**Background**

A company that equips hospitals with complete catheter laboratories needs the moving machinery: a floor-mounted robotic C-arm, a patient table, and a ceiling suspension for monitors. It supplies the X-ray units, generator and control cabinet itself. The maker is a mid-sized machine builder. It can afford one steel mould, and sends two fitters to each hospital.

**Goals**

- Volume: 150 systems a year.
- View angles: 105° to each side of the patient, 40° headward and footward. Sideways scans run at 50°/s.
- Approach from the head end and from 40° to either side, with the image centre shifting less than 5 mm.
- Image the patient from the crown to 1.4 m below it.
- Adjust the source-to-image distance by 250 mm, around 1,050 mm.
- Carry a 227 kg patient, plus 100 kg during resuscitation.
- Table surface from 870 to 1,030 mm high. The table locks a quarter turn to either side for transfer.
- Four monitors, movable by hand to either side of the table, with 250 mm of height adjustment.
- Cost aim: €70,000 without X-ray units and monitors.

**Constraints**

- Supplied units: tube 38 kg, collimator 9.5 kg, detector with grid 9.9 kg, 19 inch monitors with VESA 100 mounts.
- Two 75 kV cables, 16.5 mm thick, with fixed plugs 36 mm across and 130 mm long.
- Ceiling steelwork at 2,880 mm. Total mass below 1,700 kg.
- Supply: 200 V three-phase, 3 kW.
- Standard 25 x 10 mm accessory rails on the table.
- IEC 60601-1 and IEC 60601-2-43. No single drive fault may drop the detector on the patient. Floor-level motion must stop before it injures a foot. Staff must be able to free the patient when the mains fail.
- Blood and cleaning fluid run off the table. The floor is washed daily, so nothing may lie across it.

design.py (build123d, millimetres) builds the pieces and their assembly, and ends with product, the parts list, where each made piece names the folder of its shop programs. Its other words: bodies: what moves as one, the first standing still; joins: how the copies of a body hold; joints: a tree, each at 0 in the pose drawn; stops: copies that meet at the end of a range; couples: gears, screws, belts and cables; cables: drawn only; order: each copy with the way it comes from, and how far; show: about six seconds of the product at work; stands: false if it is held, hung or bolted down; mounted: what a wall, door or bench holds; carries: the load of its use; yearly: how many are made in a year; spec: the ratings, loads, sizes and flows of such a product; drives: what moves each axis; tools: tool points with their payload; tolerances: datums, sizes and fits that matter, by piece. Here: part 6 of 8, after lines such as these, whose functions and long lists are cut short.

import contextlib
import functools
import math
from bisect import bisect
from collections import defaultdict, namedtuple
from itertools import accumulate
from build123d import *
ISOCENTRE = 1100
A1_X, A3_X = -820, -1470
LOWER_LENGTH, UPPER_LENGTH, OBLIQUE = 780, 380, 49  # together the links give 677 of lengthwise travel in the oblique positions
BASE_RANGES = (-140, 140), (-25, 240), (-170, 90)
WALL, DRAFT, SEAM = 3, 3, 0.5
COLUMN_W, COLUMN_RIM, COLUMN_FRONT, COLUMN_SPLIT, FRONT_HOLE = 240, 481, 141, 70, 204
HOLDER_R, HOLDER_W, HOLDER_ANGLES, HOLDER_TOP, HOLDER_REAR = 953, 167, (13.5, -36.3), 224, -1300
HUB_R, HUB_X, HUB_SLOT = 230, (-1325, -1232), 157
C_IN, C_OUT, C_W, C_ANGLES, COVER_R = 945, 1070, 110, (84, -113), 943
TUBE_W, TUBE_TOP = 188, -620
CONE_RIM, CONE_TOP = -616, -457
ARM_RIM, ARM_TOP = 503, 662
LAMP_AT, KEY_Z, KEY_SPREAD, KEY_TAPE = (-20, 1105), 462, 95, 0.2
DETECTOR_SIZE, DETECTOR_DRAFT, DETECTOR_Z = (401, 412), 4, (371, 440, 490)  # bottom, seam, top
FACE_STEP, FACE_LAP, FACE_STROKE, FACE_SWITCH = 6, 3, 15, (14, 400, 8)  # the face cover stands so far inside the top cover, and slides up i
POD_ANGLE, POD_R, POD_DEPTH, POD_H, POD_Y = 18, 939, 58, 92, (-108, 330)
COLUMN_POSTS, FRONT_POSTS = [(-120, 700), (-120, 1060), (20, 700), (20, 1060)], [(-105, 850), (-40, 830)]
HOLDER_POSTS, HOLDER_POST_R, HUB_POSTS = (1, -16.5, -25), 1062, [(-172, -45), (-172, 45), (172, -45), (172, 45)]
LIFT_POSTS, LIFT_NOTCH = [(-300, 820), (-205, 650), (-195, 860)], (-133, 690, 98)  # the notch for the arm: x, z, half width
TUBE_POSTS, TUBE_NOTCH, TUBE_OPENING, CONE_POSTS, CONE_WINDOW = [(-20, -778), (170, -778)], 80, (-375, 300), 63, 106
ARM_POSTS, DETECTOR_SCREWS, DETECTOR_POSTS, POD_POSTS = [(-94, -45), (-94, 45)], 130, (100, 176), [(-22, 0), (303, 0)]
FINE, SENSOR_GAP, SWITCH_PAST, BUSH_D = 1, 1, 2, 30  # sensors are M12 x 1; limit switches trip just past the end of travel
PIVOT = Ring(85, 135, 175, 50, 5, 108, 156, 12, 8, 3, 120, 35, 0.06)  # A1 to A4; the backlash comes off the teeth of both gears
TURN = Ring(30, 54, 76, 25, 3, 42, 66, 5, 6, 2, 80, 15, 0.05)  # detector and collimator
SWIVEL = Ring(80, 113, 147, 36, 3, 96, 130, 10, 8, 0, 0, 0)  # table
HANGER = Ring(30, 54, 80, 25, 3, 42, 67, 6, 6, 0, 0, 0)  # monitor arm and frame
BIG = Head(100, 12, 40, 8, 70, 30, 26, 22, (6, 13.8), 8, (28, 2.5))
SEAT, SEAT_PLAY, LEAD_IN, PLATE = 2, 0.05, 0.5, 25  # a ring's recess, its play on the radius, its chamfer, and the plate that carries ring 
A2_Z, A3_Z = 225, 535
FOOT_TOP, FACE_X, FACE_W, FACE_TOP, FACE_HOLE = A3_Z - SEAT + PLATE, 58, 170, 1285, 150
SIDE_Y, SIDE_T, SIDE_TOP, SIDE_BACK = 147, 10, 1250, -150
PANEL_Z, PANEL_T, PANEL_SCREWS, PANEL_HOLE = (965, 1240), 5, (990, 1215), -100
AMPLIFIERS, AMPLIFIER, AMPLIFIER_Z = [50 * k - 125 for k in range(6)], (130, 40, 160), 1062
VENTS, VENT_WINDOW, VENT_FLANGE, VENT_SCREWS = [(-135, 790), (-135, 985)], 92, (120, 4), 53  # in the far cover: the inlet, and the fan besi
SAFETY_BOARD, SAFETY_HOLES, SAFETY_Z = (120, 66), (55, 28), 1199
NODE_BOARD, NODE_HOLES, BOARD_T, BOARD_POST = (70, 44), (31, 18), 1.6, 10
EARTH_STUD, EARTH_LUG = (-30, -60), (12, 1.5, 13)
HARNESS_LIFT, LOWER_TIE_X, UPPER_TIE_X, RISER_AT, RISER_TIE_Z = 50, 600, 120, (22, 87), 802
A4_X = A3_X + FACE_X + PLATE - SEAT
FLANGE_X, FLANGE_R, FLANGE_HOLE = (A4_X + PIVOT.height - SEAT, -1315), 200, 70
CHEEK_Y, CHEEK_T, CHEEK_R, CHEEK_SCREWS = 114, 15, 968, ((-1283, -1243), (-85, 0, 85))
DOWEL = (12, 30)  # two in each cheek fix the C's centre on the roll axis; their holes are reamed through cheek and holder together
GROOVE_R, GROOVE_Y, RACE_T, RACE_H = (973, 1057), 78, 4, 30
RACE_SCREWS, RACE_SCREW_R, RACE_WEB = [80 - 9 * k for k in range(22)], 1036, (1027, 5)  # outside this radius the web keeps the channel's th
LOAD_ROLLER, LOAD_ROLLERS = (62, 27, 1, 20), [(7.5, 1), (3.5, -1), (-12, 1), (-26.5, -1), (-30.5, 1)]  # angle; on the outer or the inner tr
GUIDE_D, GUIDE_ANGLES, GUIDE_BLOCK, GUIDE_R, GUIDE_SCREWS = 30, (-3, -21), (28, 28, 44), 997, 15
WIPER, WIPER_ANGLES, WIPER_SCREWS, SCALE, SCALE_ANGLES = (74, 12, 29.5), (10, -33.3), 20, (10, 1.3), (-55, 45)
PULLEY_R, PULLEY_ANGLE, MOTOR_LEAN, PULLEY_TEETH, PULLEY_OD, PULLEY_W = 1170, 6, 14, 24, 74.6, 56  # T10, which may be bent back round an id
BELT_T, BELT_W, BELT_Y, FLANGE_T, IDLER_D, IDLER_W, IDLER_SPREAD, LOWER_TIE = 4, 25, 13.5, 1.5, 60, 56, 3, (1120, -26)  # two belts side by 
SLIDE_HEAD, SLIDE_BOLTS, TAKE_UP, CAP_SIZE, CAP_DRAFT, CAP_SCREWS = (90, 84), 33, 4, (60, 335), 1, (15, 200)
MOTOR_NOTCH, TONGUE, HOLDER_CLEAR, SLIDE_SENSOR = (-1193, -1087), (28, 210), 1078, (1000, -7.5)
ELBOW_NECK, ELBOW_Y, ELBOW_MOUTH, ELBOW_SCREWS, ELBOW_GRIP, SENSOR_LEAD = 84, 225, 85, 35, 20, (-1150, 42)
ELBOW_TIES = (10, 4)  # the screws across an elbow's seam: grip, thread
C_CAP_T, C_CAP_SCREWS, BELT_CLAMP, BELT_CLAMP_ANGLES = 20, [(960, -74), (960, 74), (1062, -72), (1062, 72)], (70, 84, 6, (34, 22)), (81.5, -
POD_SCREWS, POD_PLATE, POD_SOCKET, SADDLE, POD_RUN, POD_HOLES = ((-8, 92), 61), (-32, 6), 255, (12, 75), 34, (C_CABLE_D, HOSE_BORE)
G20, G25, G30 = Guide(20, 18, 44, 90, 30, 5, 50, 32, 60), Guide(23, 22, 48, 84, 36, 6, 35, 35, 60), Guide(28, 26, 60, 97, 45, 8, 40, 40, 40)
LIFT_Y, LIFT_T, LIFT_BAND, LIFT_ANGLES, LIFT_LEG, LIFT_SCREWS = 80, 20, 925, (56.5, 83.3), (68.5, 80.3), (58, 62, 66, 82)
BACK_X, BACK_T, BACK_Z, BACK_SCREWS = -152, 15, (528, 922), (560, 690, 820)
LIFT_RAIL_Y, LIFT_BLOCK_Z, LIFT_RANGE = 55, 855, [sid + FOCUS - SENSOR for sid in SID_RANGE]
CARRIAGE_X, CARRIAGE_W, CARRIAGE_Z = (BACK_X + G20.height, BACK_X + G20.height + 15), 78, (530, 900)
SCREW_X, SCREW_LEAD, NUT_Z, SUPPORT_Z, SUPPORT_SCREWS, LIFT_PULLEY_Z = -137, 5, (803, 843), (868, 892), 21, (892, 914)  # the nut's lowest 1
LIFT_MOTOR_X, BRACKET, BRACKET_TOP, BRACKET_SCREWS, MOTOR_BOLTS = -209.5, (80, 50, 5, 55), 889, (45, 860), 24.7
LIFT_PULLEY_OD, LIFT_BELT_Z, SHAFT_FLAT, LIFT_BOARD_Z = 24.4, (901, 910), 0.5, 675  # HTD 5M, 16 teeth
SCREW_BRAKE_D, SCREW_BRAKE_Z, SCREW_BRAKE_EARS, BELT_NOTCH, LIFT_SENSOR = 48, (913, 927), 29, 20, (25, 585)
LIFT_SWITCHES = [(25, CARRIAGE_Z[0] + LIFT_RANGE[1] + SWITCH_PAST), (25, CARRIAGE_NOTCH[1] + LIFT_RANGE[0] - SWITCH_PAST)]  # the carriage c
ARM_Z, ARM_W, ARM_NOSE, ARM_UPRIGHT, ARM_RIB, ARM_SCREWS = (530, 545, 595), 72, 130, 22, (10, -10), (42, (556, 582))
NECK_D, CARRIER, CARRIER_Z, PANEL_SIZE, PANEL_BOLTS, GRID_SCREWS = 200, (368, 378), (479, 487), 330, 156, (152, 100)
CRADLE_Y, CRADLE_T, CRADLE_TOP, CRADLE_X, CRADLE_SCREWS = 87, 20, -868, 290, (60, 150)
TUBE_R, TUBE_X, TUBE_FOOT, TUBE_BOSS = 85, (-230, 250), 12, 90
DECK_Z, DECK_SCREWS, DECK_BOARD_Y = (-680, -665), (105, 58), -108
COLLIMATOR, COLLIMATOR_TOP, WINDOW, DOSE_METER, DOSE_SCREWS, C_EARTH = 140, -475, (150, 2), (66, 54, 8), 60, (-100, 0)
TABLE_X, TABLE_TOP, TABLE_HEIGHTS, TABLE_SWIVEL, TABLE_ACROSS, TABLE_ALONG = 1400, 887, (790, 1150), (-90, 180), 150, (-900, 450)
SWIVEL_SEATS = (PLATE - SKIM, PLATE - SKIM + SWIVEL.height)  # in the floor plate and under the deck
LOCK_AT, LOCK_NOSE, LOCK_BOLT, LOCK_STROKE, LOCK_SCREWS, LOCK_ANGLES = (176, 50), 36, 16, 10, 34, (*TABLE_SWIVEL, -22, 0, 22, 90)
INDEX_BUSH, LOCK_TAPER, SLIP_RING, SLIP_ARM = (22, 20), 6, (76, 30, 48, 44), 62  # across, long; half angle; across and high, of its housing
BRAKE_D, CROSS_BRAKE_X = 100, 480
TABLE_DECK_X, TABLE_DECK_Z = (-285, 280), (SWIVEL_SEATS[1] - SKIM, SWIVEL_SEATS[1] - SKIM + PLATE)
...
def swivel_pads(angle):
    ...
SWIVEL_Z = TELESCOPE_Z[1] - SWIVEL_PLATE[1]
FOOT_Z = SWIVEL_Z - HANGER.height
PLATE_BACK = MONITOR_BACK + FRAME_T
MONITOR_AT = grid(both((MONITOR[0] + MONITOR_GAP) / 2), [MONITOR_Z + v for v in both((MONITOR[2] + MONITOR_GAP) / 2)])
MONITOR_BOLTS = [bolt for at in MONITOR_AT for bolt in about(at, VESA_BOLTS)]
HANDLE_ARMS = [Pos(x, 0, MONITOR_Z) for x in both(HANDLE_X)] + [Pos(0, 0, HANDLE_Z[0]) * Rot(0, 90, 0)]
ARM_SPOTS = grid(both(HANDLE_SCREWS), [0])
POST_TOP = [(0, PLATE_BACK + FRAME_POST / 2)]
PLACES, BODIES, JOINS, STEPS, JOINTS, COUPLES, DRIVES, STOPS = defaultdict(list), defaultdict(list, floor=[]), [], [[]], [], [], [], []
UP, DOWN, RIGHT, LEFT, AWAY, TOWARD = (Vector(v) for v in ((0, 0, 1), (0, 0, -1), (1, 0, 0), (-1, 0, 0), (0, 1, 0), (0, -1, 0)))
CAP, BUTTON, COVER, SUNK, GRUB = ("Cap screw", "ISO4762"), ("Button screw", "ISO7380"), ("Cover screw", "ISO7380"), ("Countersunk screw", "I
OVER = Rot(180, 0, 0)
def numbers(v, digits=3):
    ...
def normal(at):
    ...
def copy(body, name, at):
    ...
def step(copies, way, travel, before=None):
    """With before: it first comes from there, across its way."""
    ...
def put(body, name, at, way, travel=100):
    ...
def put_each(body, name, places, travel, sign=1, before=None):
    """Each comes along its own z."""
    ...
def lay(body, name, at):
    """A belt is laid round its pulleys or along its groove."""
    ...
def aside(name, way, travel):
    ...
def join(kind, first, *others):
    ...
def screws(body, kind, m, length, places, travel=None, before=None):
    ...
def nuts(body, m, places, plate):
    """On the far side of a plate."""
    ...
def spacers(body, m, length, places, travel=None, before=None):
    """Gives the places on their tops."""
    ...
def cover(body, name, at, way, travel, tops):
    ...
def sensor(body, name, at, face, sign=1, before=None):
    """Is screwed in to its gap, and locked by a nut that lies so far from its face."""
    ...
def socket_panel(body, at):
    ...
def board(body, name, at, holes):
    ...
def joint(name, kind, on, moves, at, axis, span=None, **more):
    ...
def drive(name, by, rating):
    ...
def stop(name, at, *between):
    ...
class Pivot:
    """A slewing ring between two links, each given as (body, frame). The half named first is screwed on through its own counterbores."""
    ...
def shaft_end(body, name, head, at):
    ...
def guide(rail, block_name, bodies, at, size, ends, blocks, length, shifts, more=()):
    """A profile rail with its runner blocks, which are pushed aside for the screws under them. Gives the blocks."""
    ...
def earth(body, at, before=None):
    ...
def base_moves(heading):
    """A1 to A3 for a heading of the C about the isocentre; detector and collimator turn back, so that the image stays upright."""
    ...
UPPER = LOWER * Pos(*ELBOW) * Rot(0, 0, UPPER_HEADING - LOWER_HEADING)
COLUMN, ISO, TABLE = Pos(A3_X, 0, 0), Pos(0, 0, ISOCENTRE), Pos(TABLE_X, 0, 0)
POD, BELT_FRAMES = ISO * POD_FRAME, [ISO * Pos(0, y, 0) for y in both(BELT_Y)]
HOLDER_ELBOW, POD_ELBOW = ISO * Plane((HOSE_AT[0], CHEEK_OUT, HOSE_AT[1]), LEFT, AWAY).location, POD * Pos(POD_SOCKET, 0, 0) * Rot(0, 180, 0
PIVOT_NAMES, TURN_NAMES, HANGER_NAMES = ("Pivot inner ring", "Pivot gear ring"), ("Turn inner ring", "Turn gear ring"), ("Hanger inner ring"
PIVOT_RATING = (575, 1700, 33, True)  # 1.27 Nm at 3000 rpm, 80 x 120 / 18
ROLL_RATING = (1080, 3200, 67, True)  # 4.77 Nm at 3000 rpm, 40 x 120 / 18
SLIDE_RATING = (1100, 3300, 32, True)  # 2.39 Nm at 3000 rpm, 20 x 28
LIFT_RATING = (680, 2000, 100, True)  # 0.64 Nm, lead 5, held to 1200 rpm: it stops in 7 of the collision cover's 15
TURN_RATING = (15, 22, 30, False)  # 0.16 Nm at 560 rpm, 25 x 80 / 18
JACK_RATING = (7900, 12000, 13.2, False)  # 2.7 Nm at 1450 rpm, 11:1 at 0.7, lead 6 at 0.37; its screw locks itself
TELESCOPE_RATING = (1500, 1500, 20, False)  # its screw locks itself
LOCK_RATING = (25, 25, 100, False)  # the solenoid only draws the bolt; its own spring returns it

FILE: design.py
def fit_column():
    a3 = Pivot(PIVOT, PIVOT_NAMES, ("column", COLUMN), ("upper link", UPPER * Pos(*WRIST)), Pos(0, 0, A3_Z) * OVER, "outer")
    a4 = Pivot(PIVOT, PIVOT_NAMES, ("column", ISO), ("holder", ISO), Pos(A4_X, 0, 0) * ALONG_X, "inner")
    a3.fit(50)
    with aside("column frame", UP, 100):
        foot, face = put("column", "Column foot", COLUMN, UP), put("column", "Column face", COLUMN, UP)
        sides = [put("column", "Column side", COLUMN * Pos(0, y, 0), UP) for y in both(SIDE_Y + SIDE_T / 2)]
        join("weld", foot, face, *sides)
        join("weld", face, *sides)
        join("weld", put("column", "Column top", COLUMN, UP), face, *sides)
    for inside in (True, False):
        places = spots("+z", FOOT_TOP, [bolt for bolt in bolts(PIVOT, PIVOT.inner_bolts) if (bolt[0] < FACE_X) == inside])
        screws("column", CAP, PIVOT.bolt, 45, within(COLUMN, places), before=LEFT * 400 if inside else None)
    earth("column", COLUMN * Pos(*EARTH_STUD, FOOT_TOP), LEFT * 400)
    tops = spacers("column", 5, SIDE_Y - RISER_AT[1] - HARNESS_LIFT, within(COLUMN, spots("-y", SIDE_Y, RISER_TIE)), before=LEFT * 400)
    put_each("column", "Harness clamp", [at * Rot(0, 0, 90) for at in tops], 10, before=LEFT * 400)
    a3.driven("A3", "upper link", UP, BASE_RANGES[2], "Column gearmotor", COLUMN * Pos(*A3_PINION, FOOT_TOP) * OVER, PIVOT_RATING, COLUMN * Pos(*bush_centre(A3_PINION, COLUMN_LEVER), FOOT_TOP))
    sensor("column", "Read head", COLUMN * Pos(*A3_SENSOR, z := A3_Z - PIVOT.step + SENSOR_GAP), FOOT_TOP - z)
    sensor("column", "Read head", spots("-x", x := A4_X + PIVOT.step - SENSOR_GAP, [A4_SENSOR])[0], x - A3_X - FACE_X)
    a4.fit(50)
    a4.driven("roll", "column", RIGHT, both(120), "Roll gearmotor", COLUMN * spots("+x", FACE_X, [A4_PINION])[0], ROLL_RATING, COLUMN * Pos(FACE_X, *bush_centre(A4_PINION, COLUMN_LEVER[::-1])))
    with aside("amplifiers", LEFT, 200):
        panel = put("column", "Amplifier panel", COLUMN, LEFT)
        join("press", *put_each("column", "Cable bush", within(COLUMN, spots("-x", PANEL_BACK, [(PANEL_HOLE, SAFETY_Z)])), 15), panel)
        put_each("column", "Servo amplifier", [at * Rot(0, 0, 180) for at in within(COLUMN, spots("-x", PANEL_BACK, grid(AMPLIFIERS, [AMPLIFIER_Z])))], 20)
        screws("column", CAP, 4, 8, within(COLUMN, spots("-x", PANEL_BACK - 3, AMPLIFIER_BOLTS)))
        board("column", "Safety board", COLUMN * spots("-x", PANEL_BACK, [(0, SAFETY_Z)])[0], SAFETY_HOLES)
    screws("column", CAP, 5, 12, within(COLUMN, spots("-x", PANEL_BACK, PANEL_BOLTS_AT)))
    for way, name in ((-1, "Near front cover"), (1, "Far front cover")):
        cover("column", name, COLUMN, AWAY * way, 260, spacers("column", 5, COLUMN_FRONT - WALL - FACE_X - PLATE, within(COLUMN, spots("+x", FACE_X + PLATE, front_posts(way)))))
    for way, name in ((-1, "Near column cover"), (1, "Far column cover")):
        tops = spacers("column", 5, COLUMN_W - WALL - SIDE_OUT, within(COLUMN, on_side(way, SIDE_OUT, COLUMN_POSTS)))
        with aside(name.lower(), AWAY * way, 260):
            fitted = put("column", name, COLUMN, AWAY * way, 260)
            join("glue", fitted, *put_each("column", "Status lamp", within(COLUMN, on_side(way, COLUMN_W, [LAMP_AT])), 10))
            for unit, at in zip(VENT_DEPTH, within(COLUMN, on_side(way, COLUMN_W, VENTS if way > 0 else []))):
                put("column", unit, at, AWAY, 50)
                screws("column", BUTTON, 3, 12, heads := within(at, spots("+z", VENT_FLANGE[1], VENT_BOLTS)))
                nuts("column", 3, heads, VENT_FLANGE[1] + WALL)
        screws("column", COVER, 5, 8, moved(tops, WALL))


def fit_rollers(way):
    """A cheek's five load rollers, two guide rollers and two wipers. The eccentric studs set the load rollers' play, and shims under their blocks that of the guide rollers."""
    studs = [at * OVER for at in within(ISO, on_side(way, CHEEK_Y, ROLLER_AT))]
    put_each("holder", "Load roller", studs, 40)
    nuts("holder", LOAD_ROLLER[3], studs, CHEEK_T)
    for angle in GUIDE_ANGLES:
        at = ISO * around(angle) * Plane((-GUIDE_R, way * CHEEK_Y, 0), LEFT, TOWARD * way).location
        with aside(f"guide roller {len(PLACES['Guide block']) + 1}", TOWARD * way, 50):
            put("holder", "Guide block", at, UP)
            put_each("holder", "Guide roller", within(at, spots("+x", GUIDE_BLOCK[0] / 2, [(0, GUIDE_LIFT)])), 30)
    screws("holder", CAP, 6, 25, within(ISO, guide_screws(way)))
    put_each("holder", "Wiper", [ISO * around(angle) * Plane((-mid(GROOVE_R), way * CHEEK_Y, 0), LEFT, TOWARD * way).location for angle in WIPER_ANGLES], 40)
    screws("holder", CAP, 4, 25, within(ISO, wiper_screws(way)))


def fit_c():
    holder = put("holder", "Holder", ISO * ALONG_X, RIGHT)
    join("press", holder, *put_each("holder", "Dowel", [at for way in (-1, 1) for at in within(ISO, on_side(way, CHEEK_OUT - DOWEL[1] - 1, CHEEK_DOWELS))], DOWEL[1]))
    screws("holder", CAP, PIVOT.bolt, 45, within(ISO * ALONG_X, spots("+z", FLANGE_X[1], bolts(PIVOT, PIVOT.outer_bolts))))
    with aside("far cheek", AWAY, 300):
        put("holder", "Far cheek", ISO, AWAY)
        fit_rollers(1)
        sensor("holder", "Read head", ISO * on_side(1, y := GROOVE_Y + RACE_T + SCALE[1] + SENSOR_GAP, [on_c(*SLIDE_SENSOR)])[0], CHEEK_Y - y - SENSOR_NUT[1], -1)
        ties = within(ISO, on_side(-1, 0, TIE_AT))
        put_each("holder", "Holder tie", ties, 20)
        screws("holder", CAP, 10, 35, within(ISO, on_side(1, CHEEK_OUT, TIE_AT)))
        at = ISO * MOTOR_FRAME * side(CHEEK_Y - SLIDE_HEAD[1]).location
        unit = step([copy("holder", "Slide gearmotor", at), copy("slide pulley", "Slide gearmotor shaft", at)], TOWARD, 250)
        put_each("holder", "Shaft washer", within(ISO, SLIDE_MOTOR_BOLTS), 10)
        screws("holder", CAP, 8, 30, moved(within(ISO, SLIDE_MOTOR_BOLTS), BIG.washer[1]))
        pulley = put("slide pulley", "Slide pulley", at * Pos(0, 0, SLIDE_OUTPUT.shoulder), TOWARD, 150)
        shaft_end("slide pulley", "Shaft washer", BIG, at * Pos(0, 0, SLIDE_OUTPUT.shoulder + PULLEY_W))
        for name, z in (("Idler sleeve", -CHEEK_Y), ("Belt idler", -IDLER_W / 2), ("Idler sleeve", IDLER_W / 2)):
            put_each("holder", name, moved(ties[:2], z), 240)
        loops = [lay("holder", "Slide belt loop", at * around(PULLEY_ANGLE)) for at in BELT_FRAMES]
    screws("holder", CAP, 10, 40, within(ISO, on_side(1, CHEEK_OUT, CHEEK_BOLTS)))
    with aside("C", TOWARD, 300):
        beam = put("C", "C beam", ISO, TOWARD)
        for way, at in ((-1, ISO), (1, ISO * around(C_MIDDLE) * OVER * around(-C_MIDDLE))):
            join("glue", beam, race := put("C", "Raceway", at, AWAY * way, 50))
            screws("C", SUNK, 6, 16, within(ISO, race_screws(way, GROOVE_Y + RACE_WEB[1])))
        join("glue", put("C", "Slide scale", ISO, AWAY, 50), race)
        put_each("C", "Belt anchor", within(ISO, BELT_ANCHORS), 20)
        runs = [lay("C", "Slide belt", at) for at in BELT_FRAMES]
        for at in BELT_FRAMES:
            for end in (around(BELT_CLAMP_ANGLES[0]), around(BELT_CLAMP_ANGLES[1]) * OVER):
                lay("C", "Slide belt end", at * end)
        put_each("C", "Belt clamp", clamps := moved(within(ISO, BELT_ANCHORS), BELT_CLAMP[2] + BELT_T), 20)
        screws("C", SUNK, 6, 30, [at for clamp in clamps for at in within(clamp, spots("+z", BELT_CLAMP[2], ANCHOR_BOLTS))])
        for end in within(ISO, C_ENDS):
            put("C", "C end cap", end, normal(end), 30)
            screws("C", SUNK, 6, 35, within(end, spots("+z", C_CAP_T, C_END_BOLTS)))
    with aside("near cheek", TOWARD, 100):
        put("holder", "Near cheek", ISO, TOWARD)
        fit_rollers(-1)
    screws("holder", CAP, 10, 40, within(ISO, on_side(-1, CHEEK_OUT, CHEEK_BOLTS)))
    screws("holder", CAP, 10, 35, within(ISO, on_side(-1, CHEEK_OUT, TIE_AT)))
    # No latch ties the slide to the table's height: the control reads the scales of stand and table, and keeps them apart
    joint("slide", "hinge", "holder", "C", ISO.position, AWAY, (-50, 45), after={"table lift": ISOCENTRE - TABLE_TOP - 30})
    joint("slide pulley", "hinge", "holder", "slide pulley", (ISO * MOTOR_FRAME).position, AWAY)
    COUPLES.append({"follows": "slide pulley", "drive": "slide", "between": [pulley, runs[0]], "belt": loops[0]})  # the belts are open, and the C is their large wheel
    drive("slide", unit, SLIDE_RATING)

    for way, name in ((-1, "Near holder cover"), (1, "Far holder cover")):
        cover("holder", name, ISO, AWAY * way, 200, spacers("holder", 5, HOLDER_W - WALL - CHEEK_OUT, within(ISO, on_side(way, CHEEK_OUT, HOLDER_SPACERS))))
    for way, at in ((-1, ISO), (1, ISO * OVER)):
        cover("holder", "Hub cover", at, AWAY * way, 250, spacers("holder", 5, HUB_X[1] - WALL - FLANGE_X[1], within(at, spots("+x", FLANGE_X[1], HUB_POSTS[:2]))))
    put("holder", "Motor cap", ISO * MOTOR_FRAME, normal(MOTOR_FRAME), 260)
    screws("holder", COVER, 5, 10, within(ISO, cap_screws(-1, CAP_SEAT) + cap_screws(1, CAP_SEAT)))
    step([copy("C", "Pod saddle", POD * Pos(x, 0, 0)) for x in POD_SCREWS[0]], normal(POD), 30)
    put("C", "Pod plate", POD, normal(POD), 30)
    screws("C", CAP, 6, 20, within(POD, spots("+z", POD_PLATE[1], POD_BOLTS)))
    for body, at, length in (("holder", HOLDER_ELBOW, 30), ("C", POD_ELBOW, 25)):
        with aside(f"{body} elbow", normal(at), 60):
            step([copy(body, name, at) for name in ("Hose elbow", "Hose elbow shell")], normal(at), 60)
            screws(body, CAP, ELBOW_TIES[1], 20, within(at, spots("-x", -ELBOW_TIES[0], ELBOW_TIE_AT)), 50)
        screws(body, CAP, 5, length, within(at, spots("+z", ELBOW_GRIP, ELBOW_HOLES)), ELBOW_RISE + 30)
    cover("C", "Pod cover", POD, normal(POD), 80, spacers("C", 5, POD_DEPTH - WALL - POD_PLATE[1], within(POD, spots("+z", POD_PLATE[1], POD_POSTS))))


def fit_tube():
    step([copy("C", "Cradle", ISO * Pos(0, y, 0)) for y in both(CRADLE_Y + CRADLE_T / 2)], UP, 100)
    put("C", "X-ray tube", ISO, UP)
    for x, length in zip(CRADLE_SCREWS, (100, 90)):
        screws("C", CAP, 8, length, within(ISO, spots("+z", CRADLE_TOP + TUBE_FOOT, [bolt for bolt in CRADLE_BOLTS if abs(bolt[0]) == x])), length + 15, RIGHT * 600)
    turn = Pivot(TURN, TURN_NAMES, ("C", ISO), ("collimator", ISO), Pos(0, 0, DECK_Z[1]), "outer")
    with aside("collimator", UP, 100):
        put("collimator", "Collimator", ISO, UP)
        turn.fit(25)
        with aside("collimator deck", DOWN, 50):
            put("C", "Collimator deck", ISO, DOWN)
            board("C", "Node board", ISO * Pos(0, DECK_BOARD_Y, DECK_Z[1]), NODE_HOLES)
            earth("C", ISO * Pos(*C_EARTH, DECK_Z[1]))
        screws("C", SUNK, TURN.bolt, 20, within(ISO, spots("-z", DECK_Z[0], bolts(TURN, TURN.inner_bolts))))
        turn.driven("collimator turn", "C", UP, both(90), "Turn gearmotor", ISO * Pos(*COLLIMATOR_PINION, DECK_Z[0]), TURN_RATING)
        sensor("C", "Read head", ISO * Pos(*COLLIMATOR_SENSOR, z := DECK_Z[1] + TURN.step - SENSOR_GAP) * OVER, z - DECK_Z[0])
        put("collimator", "Dose meter", ISO * Pos(0, 0, COLLIMATOR_TOP), UP, 20)
        screws("collimator", BUTTON, 4, 16, within(ISO, spots("+z", COLLIMATOR_TOP + DOSE_METER[2], grid(both(DOSE_SCREWS), [0]))))
    screws("C", CAP, 6, 25, within(ISO, spots("+z", DECK_Z[1], DECK_BOLTS)), 300)
    for way, name, collar in ((-1, "Near tube cover", "Near collar"), (1, "Far tube cover", "Far collar")):
        tops = spacers("C", 5, TUBE_W - WALL - TUBE_BOSS, within(ISO, on_side(way, TUBE_BOSS, TUBE_POSTS)))
        with aside(name.lower(), AWAY * way, 220):
            fitted = put("C", name, ISO, AWAY * way, 220)
            if way < 0:
                join("glue", fitted, *(put("C", seal, ISO, AWAY, 10) for seal in ("Front tube seal", "Rear tube seal")))
            join("glue", fitted, put("C", collar, ISO, UP, 40))
        screws("C", COVER, 5, 8, moved(tops, WALL))
    tops = spacers("collimator", 5, CONE_TOP - WALL - COLLIMATOR_TOP, within(ISO, spots("+z", COLLIMATOR_TOP, CONE_BOLTS)))
    with aside("collimator cover", UP, 180):
        join("glue", put("collimator", "Collimator cover", ISO, UP), put("collimator", "Collimator sensor", ISO * Pos(0, 0, CONE_TOP - WALL), DOWN, 170))
    put("collimator", "Beam window", ISO, UP, 20)
    screws("collimator", COVER, 5, 12, moved(tops, WALL + WINDOW[1]))

def lift_pulley(body, axis):
    at = axis * Pos(0, 0, LIFT_PULLEY_Z[0])
    pulley = put(body, "Lift pulley", at, UP, 40)
    screws(body, GRUB, 4, 5, moved([at * PULLEY_SET_SCREW], -SHAFT_FLAT))
    return pulley


def fit_detector():
    with aside("lift", Vector(1, 0, -2).normalized(), 150):
        put("C", "Lift back plate", ISO, UP)
        for y in both(LIFT_RAIL_Y):
            guide("Lift rail", "Lift block", ("C", "carriage"), ISO * Plane((BACK_X, y, 0), UP, RIGHT).location, G20, BACK_Z, [LIFT_BLOCK_Z], 20, [-120])
        axis, motor = ISO * Pos(SCREW_X, 0, 0), ISO * Pos(LIFT_MOTOR_X, 0, BRACKET_TOP - BRACKET[2])
        put("C", "Screw support", axis, RIGHT, 40)
        screws("C", CAP, 5, 30, within(axis, spots("+x", 5, SUPPORT_BOLTS)))
        ball_screw = step([copy("lift screw", "Ball screw", axis), copy("carriage", "Ball nut", axis)], DOWN, 60)
        driven = lift_pulley("lift screw", axis)
        put("C", "Motor bracket", ISO, LEFT, 30)
        screws("C", CAP, 5, 16, within(ISO, spots("-x", BACK_REAR - BRACKET[2], BRACKET_BOLTS)))
        unit = step([copy("C", "Lift motor", motor), copy("lift rotor", "Lift motor rotor", motor)], DOWN, 40)
        screws("C", BUTTON, 4, 12, within(ISO, spots("+z", BRACKET_TOP, LIFT_MOTOR_BOLTS)))
        driving = lift_pulley("lift rotor", ISO * Pos(LIFT_MOTOR_X, 0, 0) * Rot(0, 0, 180))
        for name, places in (("Limit switch", LIFT_SWITCHES), ("Read head", [LIFT_SENSOR])):
            put_each("C", name, within(ISO, spots("-x", CARRIAGE_X[0] - SCALE_GAP, places)), 60)
        board("C", "Node board", ISO * spots("-x", BACK_REAR, [(0, LIFT_BOARD_Z)])[0], NODE_HOLES)
        belt = lay("C", "Lift belt", ISO * Pos(mid((SCREW_X, LIFT_MOTOR_X)), 0, LIFT_BELT_Z[0]))
        step([copy("C", "Screw brake", axis), copy("lift screw", "Screw brake disc", axis)], UP, 30)
        screws("C", BUTTON, 4, 10, within(axis, spots("+z", BACK_Z[1] + 3, SCREW_BRAKE_BOLTS)))
        with aside("lift carriage", RIGHT, 30):
            scale_at = ISO * Plane((CARRIAGE_X[0], LIFT_SENSOR[0], LIFT_SENSOR[1] - mid(LIFT_RANGE)), UP, LEFT).location
            join("glue", put("carriage", "Lift carriage", ISO, RIGHT, 30), put("carriage", "Short scale", scale_at, LEFT, 10))
        screws("carriage", SUNK, 5, 25, within(ISO, spots("+x", CARRIAGE_X[1], CARRIAGE_BOLTS + NUT_SCREWS)))
        for way in (-1, 1):
            put("C", "Lift side", ISO * Pos(0, way * (LIFT_Y + LIFT_T / 2), 0), AWAY * way, 30)
            screws("C", BUTTON, 6, 30, within(ISO, on_side(way, LIFT_Y + LIFT_T, BACK_BOLTS)))
    screws("C", CAP, 8, 35, within(ISO, radial(LIFT_BAND, LIFT_SCREWS, both(LIFT_Y + LIFT_T / 2))))
    joint("detector lift", "slide", "C", "carriage", (axis * Pos(0, 0, LIFT_BLOCK_Z)).position, UP, LIFT_RANGE)
    joint("lift screw", "hinge", "C", "lift screw", (axis * Pos(0, 0, mid(SUPPORT_Z))).position, UP)
    joint("lift rotor", "hinge", "C", "lift rotor", motor.position, UP)
    COUPLES.append({"follows": "lift screw", "drive": "detector lift", "ratio": -360 / SCREW_LEAD, "between": ball_screw, "unit": True})
    COUPLES.append({"follows": "lift rotor", "drive": "lift screw", "between": [driving, driven], "belt": belt})
    drive("detector lift", unit, LIFT_RATING)

    turn = Pivot(TURN, TURN_NAMES, ("carriage", ISO), ("detector", ISO), Pos(0, 0, ARM_Z[0]) * OVER, "inner")
    put("carriage", "Detector arm", ISO, RIGHT, 50)
    screws("carriage", CAP, 8, 35, within(ISO, spots("+x", CARRIAGE_X[1] + ARM_UPRIGHT, ARM_BOLTS)))
    turn.fit(25)
    turn.driven("detector turn", "carriage", UP, both(90), "Turn gearmotor", ISO * Pos(*DETECTOR_PINION, ARM_Z[1]) * OVER, TURN_RATING)
    sensor("carriage", "Read head", ISO * Pos(*DETECTOR_SENSOR, z := ARM_Z[0] - TURN.step + SENSOR_GAP), ARM_Z[1] - z, before=Vector(300, 0, 100))
    tops = spacers("carriage", 5, ARM_TOP - WALL - ARM_Z[2], within(ISO, spots("+z", ARM_Z[2], ARM_POSTS)))
    cover("carriage", "Arm cover", ISO, RIGHT, 280, tops)
    for way, name in ((-1, "Near lift cover"), (1, "Far lift cover")):
        cover("C", name, ISO, AWAY * way, 130, spacers("C", 5, C_W - WALL - LIFT_Y - LIFT_T, within(ISO, on_side(way, LIFT_Y + LIFT_T, LIFT_POSTS))))
    with aside("detector carrier", DOWN, 60):
        put("detector", "Detector carrier", ISO, DOWN)
        top = cover("detector", "Detector top cover", ISO, UP, 70, within(ISO, spots("+z", CARRIER_Z[1], DETECTOR_BOLTS)))
        put("detector", "Detector neck", ISO, UP, 30)
        join("glue", top, *put_each("detector", "Detector key", within(ISO, moved(DETECTOR_KEYS, KEY_TAPE)), 10))
    screws("detector", CAP, TURN.bolt, 35, within(ISO, spots("-z", CARRIER_Z[0], bolts(TURN, TURN.outer_bolts))), 100)
    put("detector", "Flat panel", ISO, DOWN)
    screws("detector", CAP, 5, 35, within(ISO, spots("-z", CARRIER_Z[0] - PANEL_GRIP, PANEL_CORNERS)), 130)
    put("detector", "Grid", ISO * Pos(0, 0, PANEL_FACE), DOWN, 20)
    screws("detector", BUTTON, 4, 10, within(ISO, spots("-z", PANEL_FACE - 4, GRID_BOLTS)))
    posts = [[copy("detector", "Collision switch", at), copy("detector face", "Collision plunger", at)] for at in within(ISO, spots("+z", 0, DETECTOR_SPACERS))]
    for unit in posts:
        step(unit, DOWN, 130)
    with aside("detector face", DOWN, 90):
        join("glue", put("detector face", "Detector face cover", ISO, DOWN), put("detector face", "Collision sensor", ISO * Pos(0, 0, FACE_INSIDE), UP, 80))
    screws("detector face", COVER, 5, 8, within(ISO, spots("-z", DETECTOR_Z[0], DETECTOR_SPACERS)))
    joint("collision cover", "slide", "detector", "detector face", (ISO * Pos(0, 0, PLUNGER_HEAD[0])).position, UP, (0, FACE_STROKE), holds_by="load")
    for end in (0, FACE_STROKE):
        stop("collision cover", end, *posts[0])


def controls(body, names, places, panel):
    for name, at in zip(names, places):
        put(body, name, at, normal(at), 40)
        put(body, "Control nut", at * Pos(0, 0, -panel - 5), -normal(at), 35)


def stop_block(body, at):
    fitted = put(body, "Stop block", at, normal(at), 20)
    screws(body, SUNK, 8, 45, within(at, spots("+z", STOP_BLOCK[2], STOP_BOLTS)))
    return fitted


def fit_pedestal():
    top = TABLE_DECK_Z[1]
    put("floor", "Table floor plate", TABLE, UP)
    step([copy("floor", "Slip ring", at := TABLE * Pos(0, 0, SWIVEL_SEATS[0])), copy("pedestal", "Slip ring rotor", at)], UP, 40)
    screws("floor", CAP, 5, 12, within(at, spots("+z", 4, CONNECTOR_SCREWS)))
    bushes = put_each("floor", "Index bush", within(TABLE, spots("+z", PLATE, LOCK_HOLES)), 30)
    join("press", "Table floor plate-1", *bushes)
    pins = screws("floor", CAP, 10, 20, within(TABLE, spots("+z", PLATE, SWIVEL_STOPS)))
    swivel = Pivot(SWIVEL, ("Swivel inner ring", "Swivel outer ring"), ("pedestal", TABLE), ("floor", TABLE), Pos(0, 0, SWIVEL_SEATS[1]) * OVER, "outer")
    swivel.fit(40)
    with aside("pedestal", UP, 60):
        join("weld", deck := put("pedestal", "Table deck", TABLE, UP), mast := put("pedestal", "Mast", TABLE, UP))
        for way in (-1, 1):
            join("weld", deck, rib := put("pedestal", "Deck rib", TABLE * Pos(0, way * (RIB_Y + GUSSET_T / 2), 0), UP))
            join("weld", put("pedestal", "Rib tie", TABLE * Pos(0, way * (RIB_Y + MAST_W / 2) / 2, 0), UP), mast, rib)
        for y in both(MAST_RAIL_Y):
            guide("Mast rail", "Mast block", ("pedestal", "table head"), TABLE * Plane((MAST_X[1], y, 0), UP, RIGHT).location, G30, MAST_RAIL_Z, MAST_BLOCKS, 25, [260])
    at = TABLE * Pos(*LOCK_SPOT, top)
    lock, bolt = step([copy("pedestal", "Swivel lock", at), copy("lock bolt", "Swivel lock bolt", at)], UP, 90)
    screws("pedestal", CAP, 6, 16, within(at, spots("+z", 6, LOCK_BOLTS)))
    joint("swivel lock", "slide", "pedestal", "lock bolt", at.position, UP, (0, LOCK_STROKE))
    drive("swivel lock", [lock, bolt], LOCK_RATING)
    screws("pedestal", CAP, SWIVEL.bolt, 40, within(TABLE, spots("+z", top, bolts(SWIVEL, SWIVEL.inner_bolts))))
    screws("pedestal", CAP, 4, 30, within(TABLE, spots("+z", top, [(SLIP_ARM, 0)])))
    earth("pedestal", TABLE * Pos(*EARTH_STUD, top))
    swivel.joint("table swivel", "floor", UP, TABLE_SWIVEL, holds_by=[bolt, bushes[LOCK_ANGLES.index(0)]], after={"swivel lock": LOCK_STROKE})
    for end, pin in zip(TABLE_SWIVEL, pins):
        stop("table swivel", end, lock, pin)
    for name, z in (*(("Table limit switch", z) for z in TABLE_SWITCHES), ("Long read head", MAST_SENSOR_Z)):
        sensor("pedestal", name, TABLE * spots("-x", x := SLIDER_X - SCALE_GAP, [(0, z)])[0], x - MAST_X[1] - SENSOR_NUT[1], -1)
    sensor("pedestal", "Read head", TABLE * Pos(*polar(*SWIVEL_SENSOR), z := SWIVEL_SEATS[1] - SWIVEL.step + SENSOR_GAP), top - z)
    board("pedestal", "Node board", TABLE * Pos(*TABLE_BOARD_AT, top), NODE_HOLES)
    put("pedestal", "Release battery", at := TABLE * Pos(*BATTERY_AT, top), UP, 20)
    screws("pedestal", BUTTON, 4, 10, within(at, spots("+z", 2, BATTERY_BOLTS)))
    jack = TABLE * Pos(JACK_X, 0, top)
    with aside("table head", UP, 650):
        slider = put("table head", "Slider plate", TABLE, UP)
        gussets = [put("table head", "Gusset", TABLE * Pos(0, y, 0), RIGHT) for y in both(SLIDER_W - GUSSET_T / 2)]
        join("weld", slider, *gussets)
        join("weld", put("table head", "Nut shelf", TABLE, RIGHT, 200), *gussets)
        join("weld", head := put("table head", "Head plate", TABLE, UP), slider, *gussets)
        join("weld", head, put("table head", "Head spine", TABLE, UP))
        join("glue", slider, put("table head", "Mast scale", TABLE * Plane((SLIDER_X, 0, MAST_SENSOR_Z - mid(TABLE_LIFT)), UP, LEFT).location, LEFT, 10))
        sensor("table head", "Long read head", TABLE * Pos(CROSS_SENSOR_X, 0, z := CROSS_Z[0] - SCALE_GAP) * OVER, z - SPINE_Z[1] - SENSOR_NUT[1], -1)
        join("press", head, *put_each("table head", "Cable bush", within(TABLE, spots("+z", HEAD_Z[1], HEAD_CABLES)), 15))
        for at in (HEAD_EARTH, WEDGE_EARTH):
            earth("table head", TABLE * Pos(*at, HEAD_Z[0]) * OVER)
        screw = step([copy("jack", "Jack screw", jack), copy("table head", "Jack nut", TABLE * Pos(JACK_X, 0, SHELF_Z[0]))], DOWN, 380)
        screws("table head", SUNK, 6, 30, within(TABLE, spots("+z", SHELF_Z[1], NUT_FLANGE_BOLTS)))
    screws("table head", CAP, 8, 30, within(TABLE, spots("+x", SLIDER_FRONT, SLIDER_BOLTS)), 450)
    # The head is run up its rails, the gearmotor is pushed under it, and the screw's end is let down into the hollow shaft
    unit = step([copy("pedestal", "Jack gearmotor", jack), copy("jack", "Jack gearmotor shaft", jack)], RIGHT, 400)
    STEPS[-1][-1]["aside"] = {raised: numbers(UP * 100) for raised in BODIES["table head"] + screw[:1]}
    screws("pedestal", CAP, 8, 25, within(TABLE, spots("+z", top + 10, JACK_FOOT_BOLTS)), 130, RIGHT * 200)
    joint("table lift", "slide", "pedestal", "table head", (TABLE * Pos(SLIDER_X, 0, mid(MAST_BLOCKS))).position, UP, TABLE_LIFT)
    joint("jack", "hinge", "pedestal", "jack", (jack * Pos(0, 0, JACK_H / 2)).position, UP)
    COUPLES.append({"follows": "jack", "drive": "table lift", "ratio": -360 / JACK_LEAD, "between": screw, "unit": True})
    drive("table lift", unit, JACK_RATING)

    brake = put("table head", "Magnet brake", TABLE * Pos(CROSS_BRAKE_X, 0, SPINE_Z[1]), UP, 20)
    screws("table head", CAP, 8, 50, within(TABLE, spots("-z", HEAD_Z[0], [(CROSS_BRAKE_X, 0)])))
    fixed = stop_block("table head", TABLE * Pos(CROSS_STOP_X, 0, SPINE_Z[1]))
    with aside("cross slide", UP, 80):
        plate = put("cross slide", "Cross plate", TABLE, UP)
        for x in CROSS_RAILS:
            guide("Cross rail", "Cross block", ("cross slide", "table head"), TABLE * Plane((x, 0, CROSS_SEATS[0]), AWAY, DOWN).location, G25, both(CROSS_RAIL_L / 2), both(CROSS_BLOCKS), 25, both(110))
        join("glue", plate, put("cross slide", "Short scale", TABLE * Plane((CROSS_SENSOR_X, 0, CROSS_Z[0]), AWAY, DOWN).location, DOWN, 10))
        earth("cross slide", TABLE * Pos(*CROSS_EARTH, CROSS_Z[1]))
        buffers = []
        for way, (x, y) in zip((-1, 1), CROSS_STOPS):
            stop_block("cross slide", TABLE * Pos(x, y, CROSS_Z[0]) * OVER)
            buffers += put_each("cross slide", "Table buffer", within(TABLE, on_side(-way, STOP_BLOCK[1] / 2 - abs(y), [(x, CROSS_Z[0] - G25.height / 2)])), 20)
        for way, name in ((-1, "Near tub"), (1, "Far tub")):
            cover("cross slide", name, TABLE, AWAY * way, 300, spacers("cross slide", 5, CROSS_Z[0] - TUB_Z[0] - WALL, within(TABLE, spots("-z", CROSS_Z[0], tub_posts(way)))))
        controls("cross slide", ["Stop button"], [TABLE * STOP_FRAME], WALL)
    screws("table head", CAP, G25.bolt, 50, within(TABLE, spots("-z", HEAD_Z[0], HEAD_BOLTS)))
    joint("table across", "slide", "table head", "cross slide", (TABLE * Pos(mid(CROSS_RAILS), 0, CROSS_Z[0])).position, AWAY, both(TABLE_ACROSS), holds_by=[brake, plate])
    for end, buffer in zip(both(TABLE_ACROSS), buffers[::-1]):
        stop("table across", end, buffer, fixed)

    with aside("near base cover", TOWARD, 200):
        put("pedestal", "Near base cover", TABLE, TOWARD)
        socket_panel("pedestal", TABLE * BASE_SOCKET_FRAME)
    put("pedestal", "Far base cover", TABLE, AWAY, 200)
    for way in (-1, 1):
        screws("pedestal", COVER, 5, 10, within(TABLE, on_side(way, INNER_COVER[1], grid(COVER_SCREWS, [mid(TABLE_DECK_Z)]))))
    put("pedestal", "Bonding pin", TABLE * BONDING_FRAME, RIGHT, 30)
    with aside("wedge", DOWN, 60):
        join("press", put("table head", "Wedge cover", TABLE, DOWN), *put_each("table head", "Handle grommet", [TABLE * WEDGE_FLOOR * Pos(*WEDGE_GROMMET)], 10))
        socket_panel("table head", TABLE * WEDGE_SOCKET_FRAME)
    for way, at in ((-1, TABLE), (1, TABLE * Rot(0, 0, 180))):
        put("table head", "Pedestal cover", at, AWAY * way, 200)
        screws("table head", COVER, 5, 10, within(TABLE, on_side(way, OUTER_COVER[1], grid(COVER_SCREWS + WEDGE_SCREWS, [mid(HEAD_Z)]))))


NEAR_RAIL = TABLE * Pos(0, -SIDE_RAIL_Y, SIDE_RAIL_Z)


def fit_top():
    with aside("tabletop", UP, 150):
        top = put("tabletop", "Tabletop", TABLE, UP)
        beams = {way: TABLE * Pos(BEAM_MID, 0, BEAM_Z) * Rot(0, 0, 90 - 90 * way) for way in (-1, 1)}
        _, far_beam = step([copy("tabletop", "Top beam", at) for at in beams.values()], DOWN, 60)
        join("glue", far_beam, put("tabletop", "Length scale", TABLE * Pos(LONG_SENSOR[0] - mid(TABLE_ALONG), LONG_SENSOR[1], BEAM_Z) * OVER, DOWN, 10))
        screws("tabletop", CAP, 6, 25, within(TABLE, spots("+z", TOP_UNDER + BOARD_GRIP, TOP_HOLES + TOP_SLOTS)), 40)
        put("tabletop", "Foot cap", TABLE, RIGHT, 20)
        screws("tabletop", SUNK, 6, 45, within(TABLE, spots("+x", BEAM_X[1] + FOOT_CAP, FOOT_BOLTS)))
        for way, at in beams.items():
            runners = guide("Length rail", "Length block", ("tabletop", "cross slide"), TABLE * Pos(BEAM_MID, way * LONG_RAIL_Y, BEAM_Z) * OVER, G25,
                            both(BEAM_HALF), [x - BEAM_MID for x in LONG_BLOCKS], 25, [400], [("Rail brake", LONG_BRAKE - BEAM_MID)])
            ends = within(at, [Pos(x, 0, 0) for x in LONG_STOPS])
            stops = put_each("tabletop", "Length stop", ends, 30, -1)
            screws("tabletop", SUNK, 6, 35, [bolt for end in ends for bolt in within(end, spots("-z", -LONG_STOP[2], LONG_STOP_BOLTS))])
            head_end = -way * (BEAM_HALF + END_PLATE_T / 2)
            put("tabletop", "Beam end plate", at * Pos(head_end, 0, 0), LEFT, 20)
            screws("tabletop", BUTTON, 6, 16, within(TABLE, spots("-x", BEAM_X[0] - END_PLATE_T, [bolt for bolt in FOOT_BOLTS if bolt[0] * way > 0])))
            put("tabletop", "Edge strip", TABLE * Pos(mid(STRIP_X), way * (TOP_W + STRIP_T) / 2, 0) * Rot(0, 0, 90 + 90 * way) * Pos(-mid(STRIP_X), 0, 0), AWAY * way, 20)
            screws("tabletop", SUNK, 5, 20, within(TABLE, on_side(way, TOP_W / 2 + STRIP_T, STRIP_BOLTS)))
            studs = within(at, spots("+y", BEAM_Y[1], grid(from_middle(SIDE_RAIL_SCREWS), [SIDE_RAIL_Z - BEAM_Z])))
            put_each("tabletop", "Rail spacer", studs, 20)
            put("tabletop", "Side rail", at * Pos(0, SIDE_RAIL_Y, SIDE_RAIL_Z - BEAM_Z), AWAY * way, 20)
            screws("tabletop", SUNK, 8, 40, within(at, spots("+y", SIDE_RAIL_Y + SIDE_RAIL[0] / 2, grid(SIDE_RAIL_BOLTS, [SIDE_RAIL_Z - BEAM_Z]))))
        earth("tabletop", beams[-1] * Pos(*BEAM_EARTH) * Rot(0, 0, 180) * OVER)
        risers = [TABLE * Pos(0, y, 0) for y in both(LONG_RAIL_Y)]
        with aside("tub lid", DOWN, 50):
            step([copy("cross slide", "Riser", at) for at in risers], DOWN, 20)
            tops = spacers("cross slide", 5, TUB_Z[1] - RISER_TOP, within(TABLE, spots("+z", RISER_TOP, TUB_LID_BOLTS)))
            put("cross slide", "Tub lid", TABLE, UP, 20)
            screws("cross slide", COVER, 5, 8, moved(tops, TUB_LID_T))
            for way in (-1, 1):
                at = TABLE * Pos(POST_X, way * POST_Y, 0) * Rot(0, 0, 90 - 90 * way)
                with aside(f"buffer post {len(PLACES['Buffer post']) + 1}", UP, 80):
                    put("cross slide", "Buffer post", at, UP)
                    buffers = put_each("cross slide", "Block buffer", within(at, spots("-x", -BUFFER_POST[0] / 2, [(0, BUFFER_Z)]) + spots("+x", BUFFER_POST[0] / 2, [(0, BUFFER_Z)])), 15)
                screws("cross slide", CAP, 8, 60, within(at, on_side(-1, BUFFER_POST[1] / 2, POST_BOLTS)))
            put_each("cross slide", "Read head", [TABLE * Pos(*LONG_SENSOR, BEAM_Z - SCALE_GAP) * OVER], 60, -1)
        screws("cross slide", CAP, G25.bolt, RISER_GRIP + 10, [bolt for at in risers for bolt in within(at, spots("-z", RISER_TOP - RISER_GRIP, RISER_BOLTS))])
    screws("cross slide", CAP, 8, 35, within(TABLE, spots("-z", CROSS_Z[0], grid(RISER_SCREWS, both(LONG_RAIL_Y)))))
    # No latch ties the top's travel to the stand: the C is swung aside to clear its head end
    joint("table along", "slide", "cross slide", "tabletop", (TABLE * Pos(LONG_BRAKE, 0, BEAM_Z)).position, RIGHT, TABLE_ALONG, holds_by=[runners[2], "Length rail-2"], after=base_moves(-OBLIQUE))
    for end, buffer, block_met in zip(TABLE_ALONG[::-1], buffers, stops):
        stop("table along", end, buffer, block_met)
    join("rests", put("tabletop", "Mattress", TABLE, UP), top)

    def clamped(at):
        screws("tabletop", CAP, 5, 16, [at * Pos(0, 0, -SIDE_RAIL[1] / 2 - 16) * OVER])

    def from_end(x, way):
        return way, abs(BEAM_MID + way.X * SIDE_RAIL_L / 2 - x) + 200

    at = NEAR_RAIL * Pos(TOUCH_X, 0, 0)
    with aside("touch panel", *from_end(TOUCH_X, LEFT)):
        put("tabletop", "Panel arm", at, UP)
        put("tabletop", "Panel plate", at * TOUCH_FRAME, normal(TOUCH_FRAME), 30)
        screws("tabletop", SUNK, 5, 16, within(at * TOUCH_FRAME, spots("+z", 0, PANEL_ARM_BOLTS)))
        put("tabletop", "Touch panel", at * TOUCH_FRAME, normal(TOUCH_FRAME), 30)
        screws("tabletop", BUTTON, 4, 12, within(at * TOUCH_FRAME, spots("-z", -MOUNT_T, TOUCH_BOLTS)))
    clamped(at)
    for k, way in ((1, LEFT), (0, LEFT), (2, RIGHT), (3, RIGHT)):
        at, module = NEAR_RAIL * Pos(MODULES[k], 0, 0), MODULE_KINDS[k]
        with aside(f"module {k + 1}", *from_end(MODULES[k], way)):
            put("tabletop", "Rail clamp", at, UP)
            put("tabletop", module.lid, at, UP)
            screws("tabletop", SUNK, 6, 20, within(at, spots("+z", LID_TOP, CLAMP_BOLTS)))
            controls("tabletop", module.controls, within(at, spots("+z", LID_TOP, module.places)), LID_T)
            tops = spacers("tabletop", 3, MODULE[3] - MODULE[2] - WALL, within(at, spots("-z", MODULE[3], lid_bolts(module.half))))
            with aside(f"housing {k + 1}", DOWN, 90):
                housing = put("tabletop", module.housing, at, DOWN)
                controls("tabletop", module.keys, within(at, front_keys(module.key_places)), WALL)
                join("glue", housing, put("tabletop", "Module node", at, UP, 80))
            screws("tabletop", BUTTON, 3, 8, moved(tops, WALL))
        clamped(at)
    put("tabletop", "Lead clip", NEAR_RAIL * Pos(CLIP_X, 0, 0), *from_end(CLIP_X, RIGHT))
    clamped(NEAR_RAIL * Pos(CLIP_X, 0, 0))


GANTRY = Pos(GANTRY_X, 0, 0)
TROLLEY = GANTRY * Pos(0, TROLLEY_Y, 0)
BOOM_FRAME = TROLLEY * Rot(0, 0, BOOM_ANGLE)

DROP = BOOM_FRAME * Pos(*BOOM_END)
MONITORS = Pos(DROP.position)


def close_track(body, at, length, way):
    """Caps the end of a track that lies toward way. Gives the buffer."""
    end = math.copysign(1, Plane(at).x_dir.dot(way))
    with aside(f"track cap {len(PLACES['Track cap']) + 1}", way, 40):
        put(body, "Track cap", at * Pos(end * (length + TRACK_CAP_T) / 2, 0, 0), way, 20)
        buffer = put(body, "Block buffer", at * spots("-x" if end > 0 else "+x", end * length / 2, TRACK_BUFFER)[0] * Rot(0, 0, 90), -way, 15)
    screws(body, BUTTON, 6, 20, within(at, spots("+x" if end > 0 else "-x", end * (length / 2 + TRACK_CAP_T), TRACK_END_SCREWS)))
    return buffer


def rolls_between(name, on, body, at, axis, span, centre, spread, rollers, caps, pad):
    """A slide that ends where its rollers meet the buffers in the tracks' caps, which take 40 J. Its two friction pads stop it from 0.5 m/s within 0.35 m."""
    ends = [end - centre - way * (spread + (TRACK_ROLLER[0] - 0.06) / 2 + BLOCK_BUFFER[2]) for end, way in zip(span, (-1, 1))]
    joint(name, "slide", on, body, at, axis, ends, holds_by=pad)
    for end, roller, cap in zip(ends, rollers, caps):
        stop(name, end, roller, cap)


RAIL_CHAIN_Z, BRIDGE_CHAIN_Z = (z + tray[1] + CHAIN_TRAY_T + CHAIN_END[1] + 1 for z, tray in ((CEILING - TRACK[1], RAIL_TRAY), (GANTRY_Z, BRIDGE_TRAY)))


def chain_end(body, m, at, z):
    """On a post, with the chain's middle at that height."""
    top, = spacers(body, m, round(z - at.position.Z), [at])
    put(body, "Chain end", top, UP, 30)
    screws(body, BUTTON, 5, 10, moved([top], 4))


def fit_suspension():
    rails = [Pos(mid(TRACK_X), way * TRACK_Y, CEILING - TRACK[1]) * Rot(0, 0, 90 - 90 * way) for way in (-1, 1)]
    beams = [Pos(GANTRY_X + way * GANTRY_GAP / 2, mid(GANTRY_Y), GANTRY_Z) * Rot(0, 0, -90 * way) for way in (-1, 1)]
    step([copy("floor", "Ceiling rail", at) for at in rails], DOWN, 100)
    put("floor", "Rail tray", at := Pos(0, TRACK_Y + TRACK[0], CEILING - TRACK[1]), AWAY, 20)
    screws("floor", BUTTON, 4, 12, within(at, spots("+y", CHAIN_TRAY_T, grid(tray_screws(RAIL_TRAY), TRACK_GROOVES[:1]))), 50)
    earth("floor", at * spots("+y", 0, [(RAIL_EARTH_X, TRACK_GROOVES[0])])[0])
    with aside("bridge", RIGHT, TRACK_X[1] - GANTRY_X + TRUCK[2] + 20):
        step([copy("bridge", "Bridge beam", at) for at in beams], DOWN, 50)
        for at in (GANTRY * Rot(0, 0, 180), GANTRY):
            put("bridge", "Truck", at, UP)
            screws("bridge", CAP, 8, 20, within(at, spots("+z", TRUCK_Z + TRUCK[1], TRUCK_BOLTS)))
            axles = within(at, spots("+y", TRUCK_Y, TRUCK_AXLES))
            truck_rollers = put_each("bridge", "Truck roller", axles, 30)
            nuts("bridge", TRACK_ROLLER[3], axles, TRUCK[1])
        step([copy("bridge", name, GANTRY * at) for name, at in zip(("Towing bar", "Roller bar"), TRUCK_BARS)], DOWN, 20)
        screws("bridge", CAP, 6, 16, within(GANTRY, bar_screws(TRUCK_BARS, TRUCK[1])))
        put_each("bridge", "Truck side roller", within(GANTRY, TRUCK_BARS), 15)
        truck_pads = put_each("bridge", "Friction pad", [GANTRY * at * Pos(0, BAR_PAD_Y, CEILING - TRACK[1] - TRUCK_Z) for at in TRUCK_BARS], 40, -1)
        put("bridge", "Bridge tray", Pos(GANTRY_X - GANTRY_GAP / 2, mid(BRIDGE_TRAY[0]), GANTRY_Z) * Rot(0, 0, -90), RIGHT, 20)
        screws("bridge", BUTTON, 4, 8, spots("+x", GANTRY_X - GANTRY_GAP / 2 + CHAIN_TRAY_T, grid(tray_screws(BRIDGE_TRAY), [GANTRY_Z + BRIDGE_TRAY_V])), 120)
        earth("bridge", GANTRY * Pos(*TRUCK_EARTH, TRUCK_Z + TRUCK[1]))
        with aside("trolley", AWAY, GANTRY_Y[1] - TROLLEY_Y - TROLLEY_ENDS[0] + 20):
            join("weld", put("trolley", "Trolley", TROLLEY, UP), put("trolley", "Trolley beam", TROLLEY, UP))
            axles = within(TROLLEY, spots("-x", -TROLLEY_X, TROLLEY_AXLES) + spots("+x", TROLLEY_X, TROLLEY_AXLES))
            rollers = put_each("trolley", "Trolley roller", axles, 30)
            nuts("trolley", TRACK_ROLLER[3], axles, TROLLEY_T)
            put_each("trolley", "Roller bar", within(TROLLEY, TROLLEY_BARS), 20, -1)
            screws("trolley", CAP, 6, 12, within(TROLLEY, bar_screws(TROLLEY_BARS, TROLLEY_T)))
            put_each("trolley", "Trolley side roller", within(TROLLEY, TROLLEY_BARS), 15)
            trolley_pads = put_each("trolley", "Friction pad", [TROLLEY * at * Pos(0, BAR_PAD_Y, GANTRY_Z - TROLLEY_Z[0]) for at in TROLLEY_BARS], 40, -1)
            earth("trolley", TROLLEY * Pos(*TROLLEY_EARTH, TROLLEY_BEAM_TOP))
            chain_end("trolley", 5, TROLLEY * Pos(*TROLLEY_TOW, TROLLEY_Z[0] + TROLLEY_T) * Rot(0, 0, -90), BRIDGE_CHAIN_Z)
        chain_end("bridge", 8, GANTRY * TRUCK_BARS[0] * Pos(0, TOW_Y, 0), RAIL_CHAIN_Z)
        caps = [close_track("bridge", at, GANTRY_L, way) for at in beams for way in (TOWARD, AWAY)]
    put("floor", "Ceiling outlet", Pos(OUTLET_X, TRACK_Y + TRACK[0], CEILING), AWAY, 60)
    rolls_between("monitors across", "bridge", "trolley", (GANTRY_X, TROLLEY_Y, GANTRY_Z + ROLLER_V), AWAY, GANTRY_Y, TROLLEY_Y, TROLLEY_WHEELS, rollers, caps, [trolley_pads[0], "Bridge beam-1"])
    caps = [close_track("floor", at, TRACK_L, way) for at in rails for way in (LEFT, RIGHT)]
    rolls_between("monitors along", "floor", "bridge", (GANTRY_X, 0, TRUCK_AXLES[0][1]), RIGHT, TRACK_X, GANTRY_X, TRUCK_WHEELS, truck_rollers, caps[2:], [truck_pads[0], "Ceiling rail-2"])
    under = TROLLEY_Z[0]
    fixed = put_each("trolley", "Stop pin", places := within(TROLLEY, spots("-z", under, [BOOM_STOP])), 20)
    nuts("trolley", 6, places, TROLLEY_T)
    for way, name in ((-1, "Near trolley cover"), (1, "Far trolley cover")):
        cover("trolley", name, TROLLEY, DOWN, 60, spacers("trolley", 5, under - TRAY_Z[0] - WALL, within(TROLLEY, spots("-z", under, tray_posts(way)))))

    hanger = Pivot(HANGER, HANGER_NAMES, ("trolley", TROLLEY), ("boom", BOOM_FRAME), Pos(0, 0, under) * OVER, "outer")
    with aside("boom", DOWN, 80):
        unit = step([copy("boom", "Telescope sleeve", DROP), copy("telescope", "Telescope tube", DROP)], UP, 10)
        put("boom", "Boom", BOOM_FRAME, UP, 30)
        screws("boom", CAP, 8, 25, within(DROP, spots("+z", BOOM_Z[0] + BOOM_FLOOR, TELESCOPE_TOP_BOLTS)))
        earth("boom", BOOM_FRAME * Pos(*BOOM_EARTH, BOOM_Z[0] + BOOM_FLOOR) * Rot(0, 0, 180))
        put("boom", "Boom lid", BOOM_FRAME, UP, 30)
        screws("boom", SUNK, 6, 25, within(BOOM_FRAME, spots("+z", BOOM_LID_TOP, BOOM_LID_BOLTS)))
        pads = put_each("boom", "Friction pad", within(BOOM_FRAME, spots("+z", under, swivel_pads(0))), 40)
        hanger.fit(40)
        buffer = put("boom", "Stop pin", BOOM_FRAME * Pos(BOOM_STOP_R, 0, BOOM_LID_TOP), UP, 20)
        cover("boom", "Boom cap", BOOM_FRAME, DOWN, 60, spacers("boom", 5, BOOM_CAP - WALL, within(BOOM_FRAME, spots("-z", BOOM_Z[0], BOOM_CAP_BOLTS))))
    screws("trolley", CAP, HANGER.bolt, 30, within(TROLLEY, spots("+z", TROLLEY_BEAM_TOP, bolts(HANGER, HANGER.inner_bolts))))
    hanger.joint("monitor boom", "trolley", UP, both(BOOM_SWING / 2), holds_by=[pads[0], "Trolley-1"])
    for end in both(BOOM_SWING / 2):
        stop("monitor boom", end, buffer, *fixed)
    drop = CEILING - HANDLE_Z[0]
    joint("monitor lift", "slide", "boom", "telescope", (DROP * Pos(0, 0, TELESCOPE_Z[0])).position, UP, [drop - v for v in MONITOR_DROPS[::-1]])
    drive("monitor lift", unit, TELESCOPE_RATING)

    swivel = Pivot(HANGER, HANGER_NAMES, ("telescope", DROP), ("monitors", MONITORS), Pos(0, 0, SWIVEL_Z) * OVER, None)
    with aside("monitor swivel", DOWN, 40):
        put("telescope", "Swivel plate", DROP, DOWN)
        step(swivel.copies, DOWN, 30)
        screws("telescope", CAP, HANGER.bolt, 16, within(DROP, spots("+z", TELESCOPE_Z[1], bolts(HANGER, HANGER.inner_bolts))))
        fixed = put_each("telescope", "Stop pin", within(DROP, spots("-z", SWIVEL_Z, FRAME_STOPS)), 20)
    screws("telescope", SUNK, 6, 20, within(DROP, spots("-z", SWIVEL_Z, TELESCOPE_FOOT_BOLTS)))
    with aside("monitor frame", DOWN, 500):
        plate, tube = put("monitors", "Monitor plate", MONITORS, TOWARD), put("monitors", "Frame post", MONITORS, AWAY)
        join("weld", put("monitors", "Frame foot", MONITORS, AWAY), plate, tube)
        join("weld", tube, plate, put("monitors", "Post cap", MONITORS, UP))
        for way in (-1, 1):
            size, _, reach = FRAME_ARM
            join("weld", put("monitors", "Frame arm", MONITORS * Pos(way * (reach + FRAME_POST / 2) / 2, PLATE_BACK + size / 2, MONITOR_Z), AWAY, 60), plate, tube)
        earth("monitors", MONITORS * Pos(*FRAME_EARTH, FOOT_Z - FRAME_FOOT_T) * OVER)
        pads = put_each("monitors", "Friction pad", within(MONITORS, spots("+z", SWIVEL_Z, swivel_pads(-90))), 40)
        put("monitors", "Mains distributor", at := MONITORS * spots("+y", PLATE_BACK, [DISTRIBUTOR_AT])[0], AWAY, 50)
        screws("monitors", BUTTON, 4, 8, within(at, spots("+z", 2, DISTRIBUTOR_BOLTS)), 50)
        buffer = put("monitors", "Stop pin", MONITORS * Pos(0, -FRAME_STOP_R, FOOT_Z), UP, 20)
        put("monitors", "Star knob", MONITORS * Pos(*POST_TOP[0], FRAME_POST_Z[1] + FRAME_FOOT_T), UP, 20)  # the frame stands upright, and the knob sets no tilt
    screws("monitors", CAP, HANGER.bolt, 20, within(MONITORS, spots("-z", FOOT_Z - FRAME_FOOT_T, bolts(HANGER, HANGER.outer_bolts))))
    swivel.joint("monitor swivel", "telescope", UP, both(FRAME_SWING / 2), holds_by=[pads[0], "Swivel plate-1"])
    for end, other in zip(both(FRAME_SWING / 2), fixed):
        stop("monitor swivel", end, buffer, other)
    step([copy("monitors", "Monitor", MONITORS * Pos(x, MONITOR_BACK, z)) for x, z in MONITOR_AT], TOWARD, 30)
    screws("monitors", BUTTON, 4, 12, within(MONITORS, spots("+y", PLATE_BACK, MONITOR_BOLTS)))
    frames = within(MONITORS, HANDLE_ARMS)
    step([copy("monitors", "Handle arm", at) for at in frames], TOWARD, 30)
    screws("monitors", BUTTON, 5, 16, [bolt for at in frames for bolt in within(at, spots("+y", PLATE_BACK, ARM_SPOTS))])
    handle = put("monitors", "Handle", MONITORS, TOWARD, 30)
    step([copy("monitors", "Handle cap", at) for at in frames], TOWARD, 30)
    screws("monitors", BUTTON, 5, 30, [bolt for at in frames for bolt in within(at, spots("-y", HANDLE_Y - HANDLE_CAP, ARM_SPOTS))])
    join("press", put("monitors", "Handle plug", MONITORS * Pos(-HANDLE_X, HANDLE_Y, HANDLE_Z[1]), UP, 30), handle)
    join("press", *put_each("monitors", "Handle grommet", within(MONITORS, spots("+y", HANDLE_Y + HANDLE_D / 2, [(HANDLE_X, HANDLE_LEAD_Z)])), 10), handle)
    put("monitors", "Handle switch", at := MONITORS * Pos(HANDLE_X, HANDLE_Y, HANDLE_Z[1]), UP, 30)
    screws("monitors", BUTTON, 3, 8, within(at, spots("+y", HANDLE_D / 2, [(0, -SWITCH_SCREW)])))
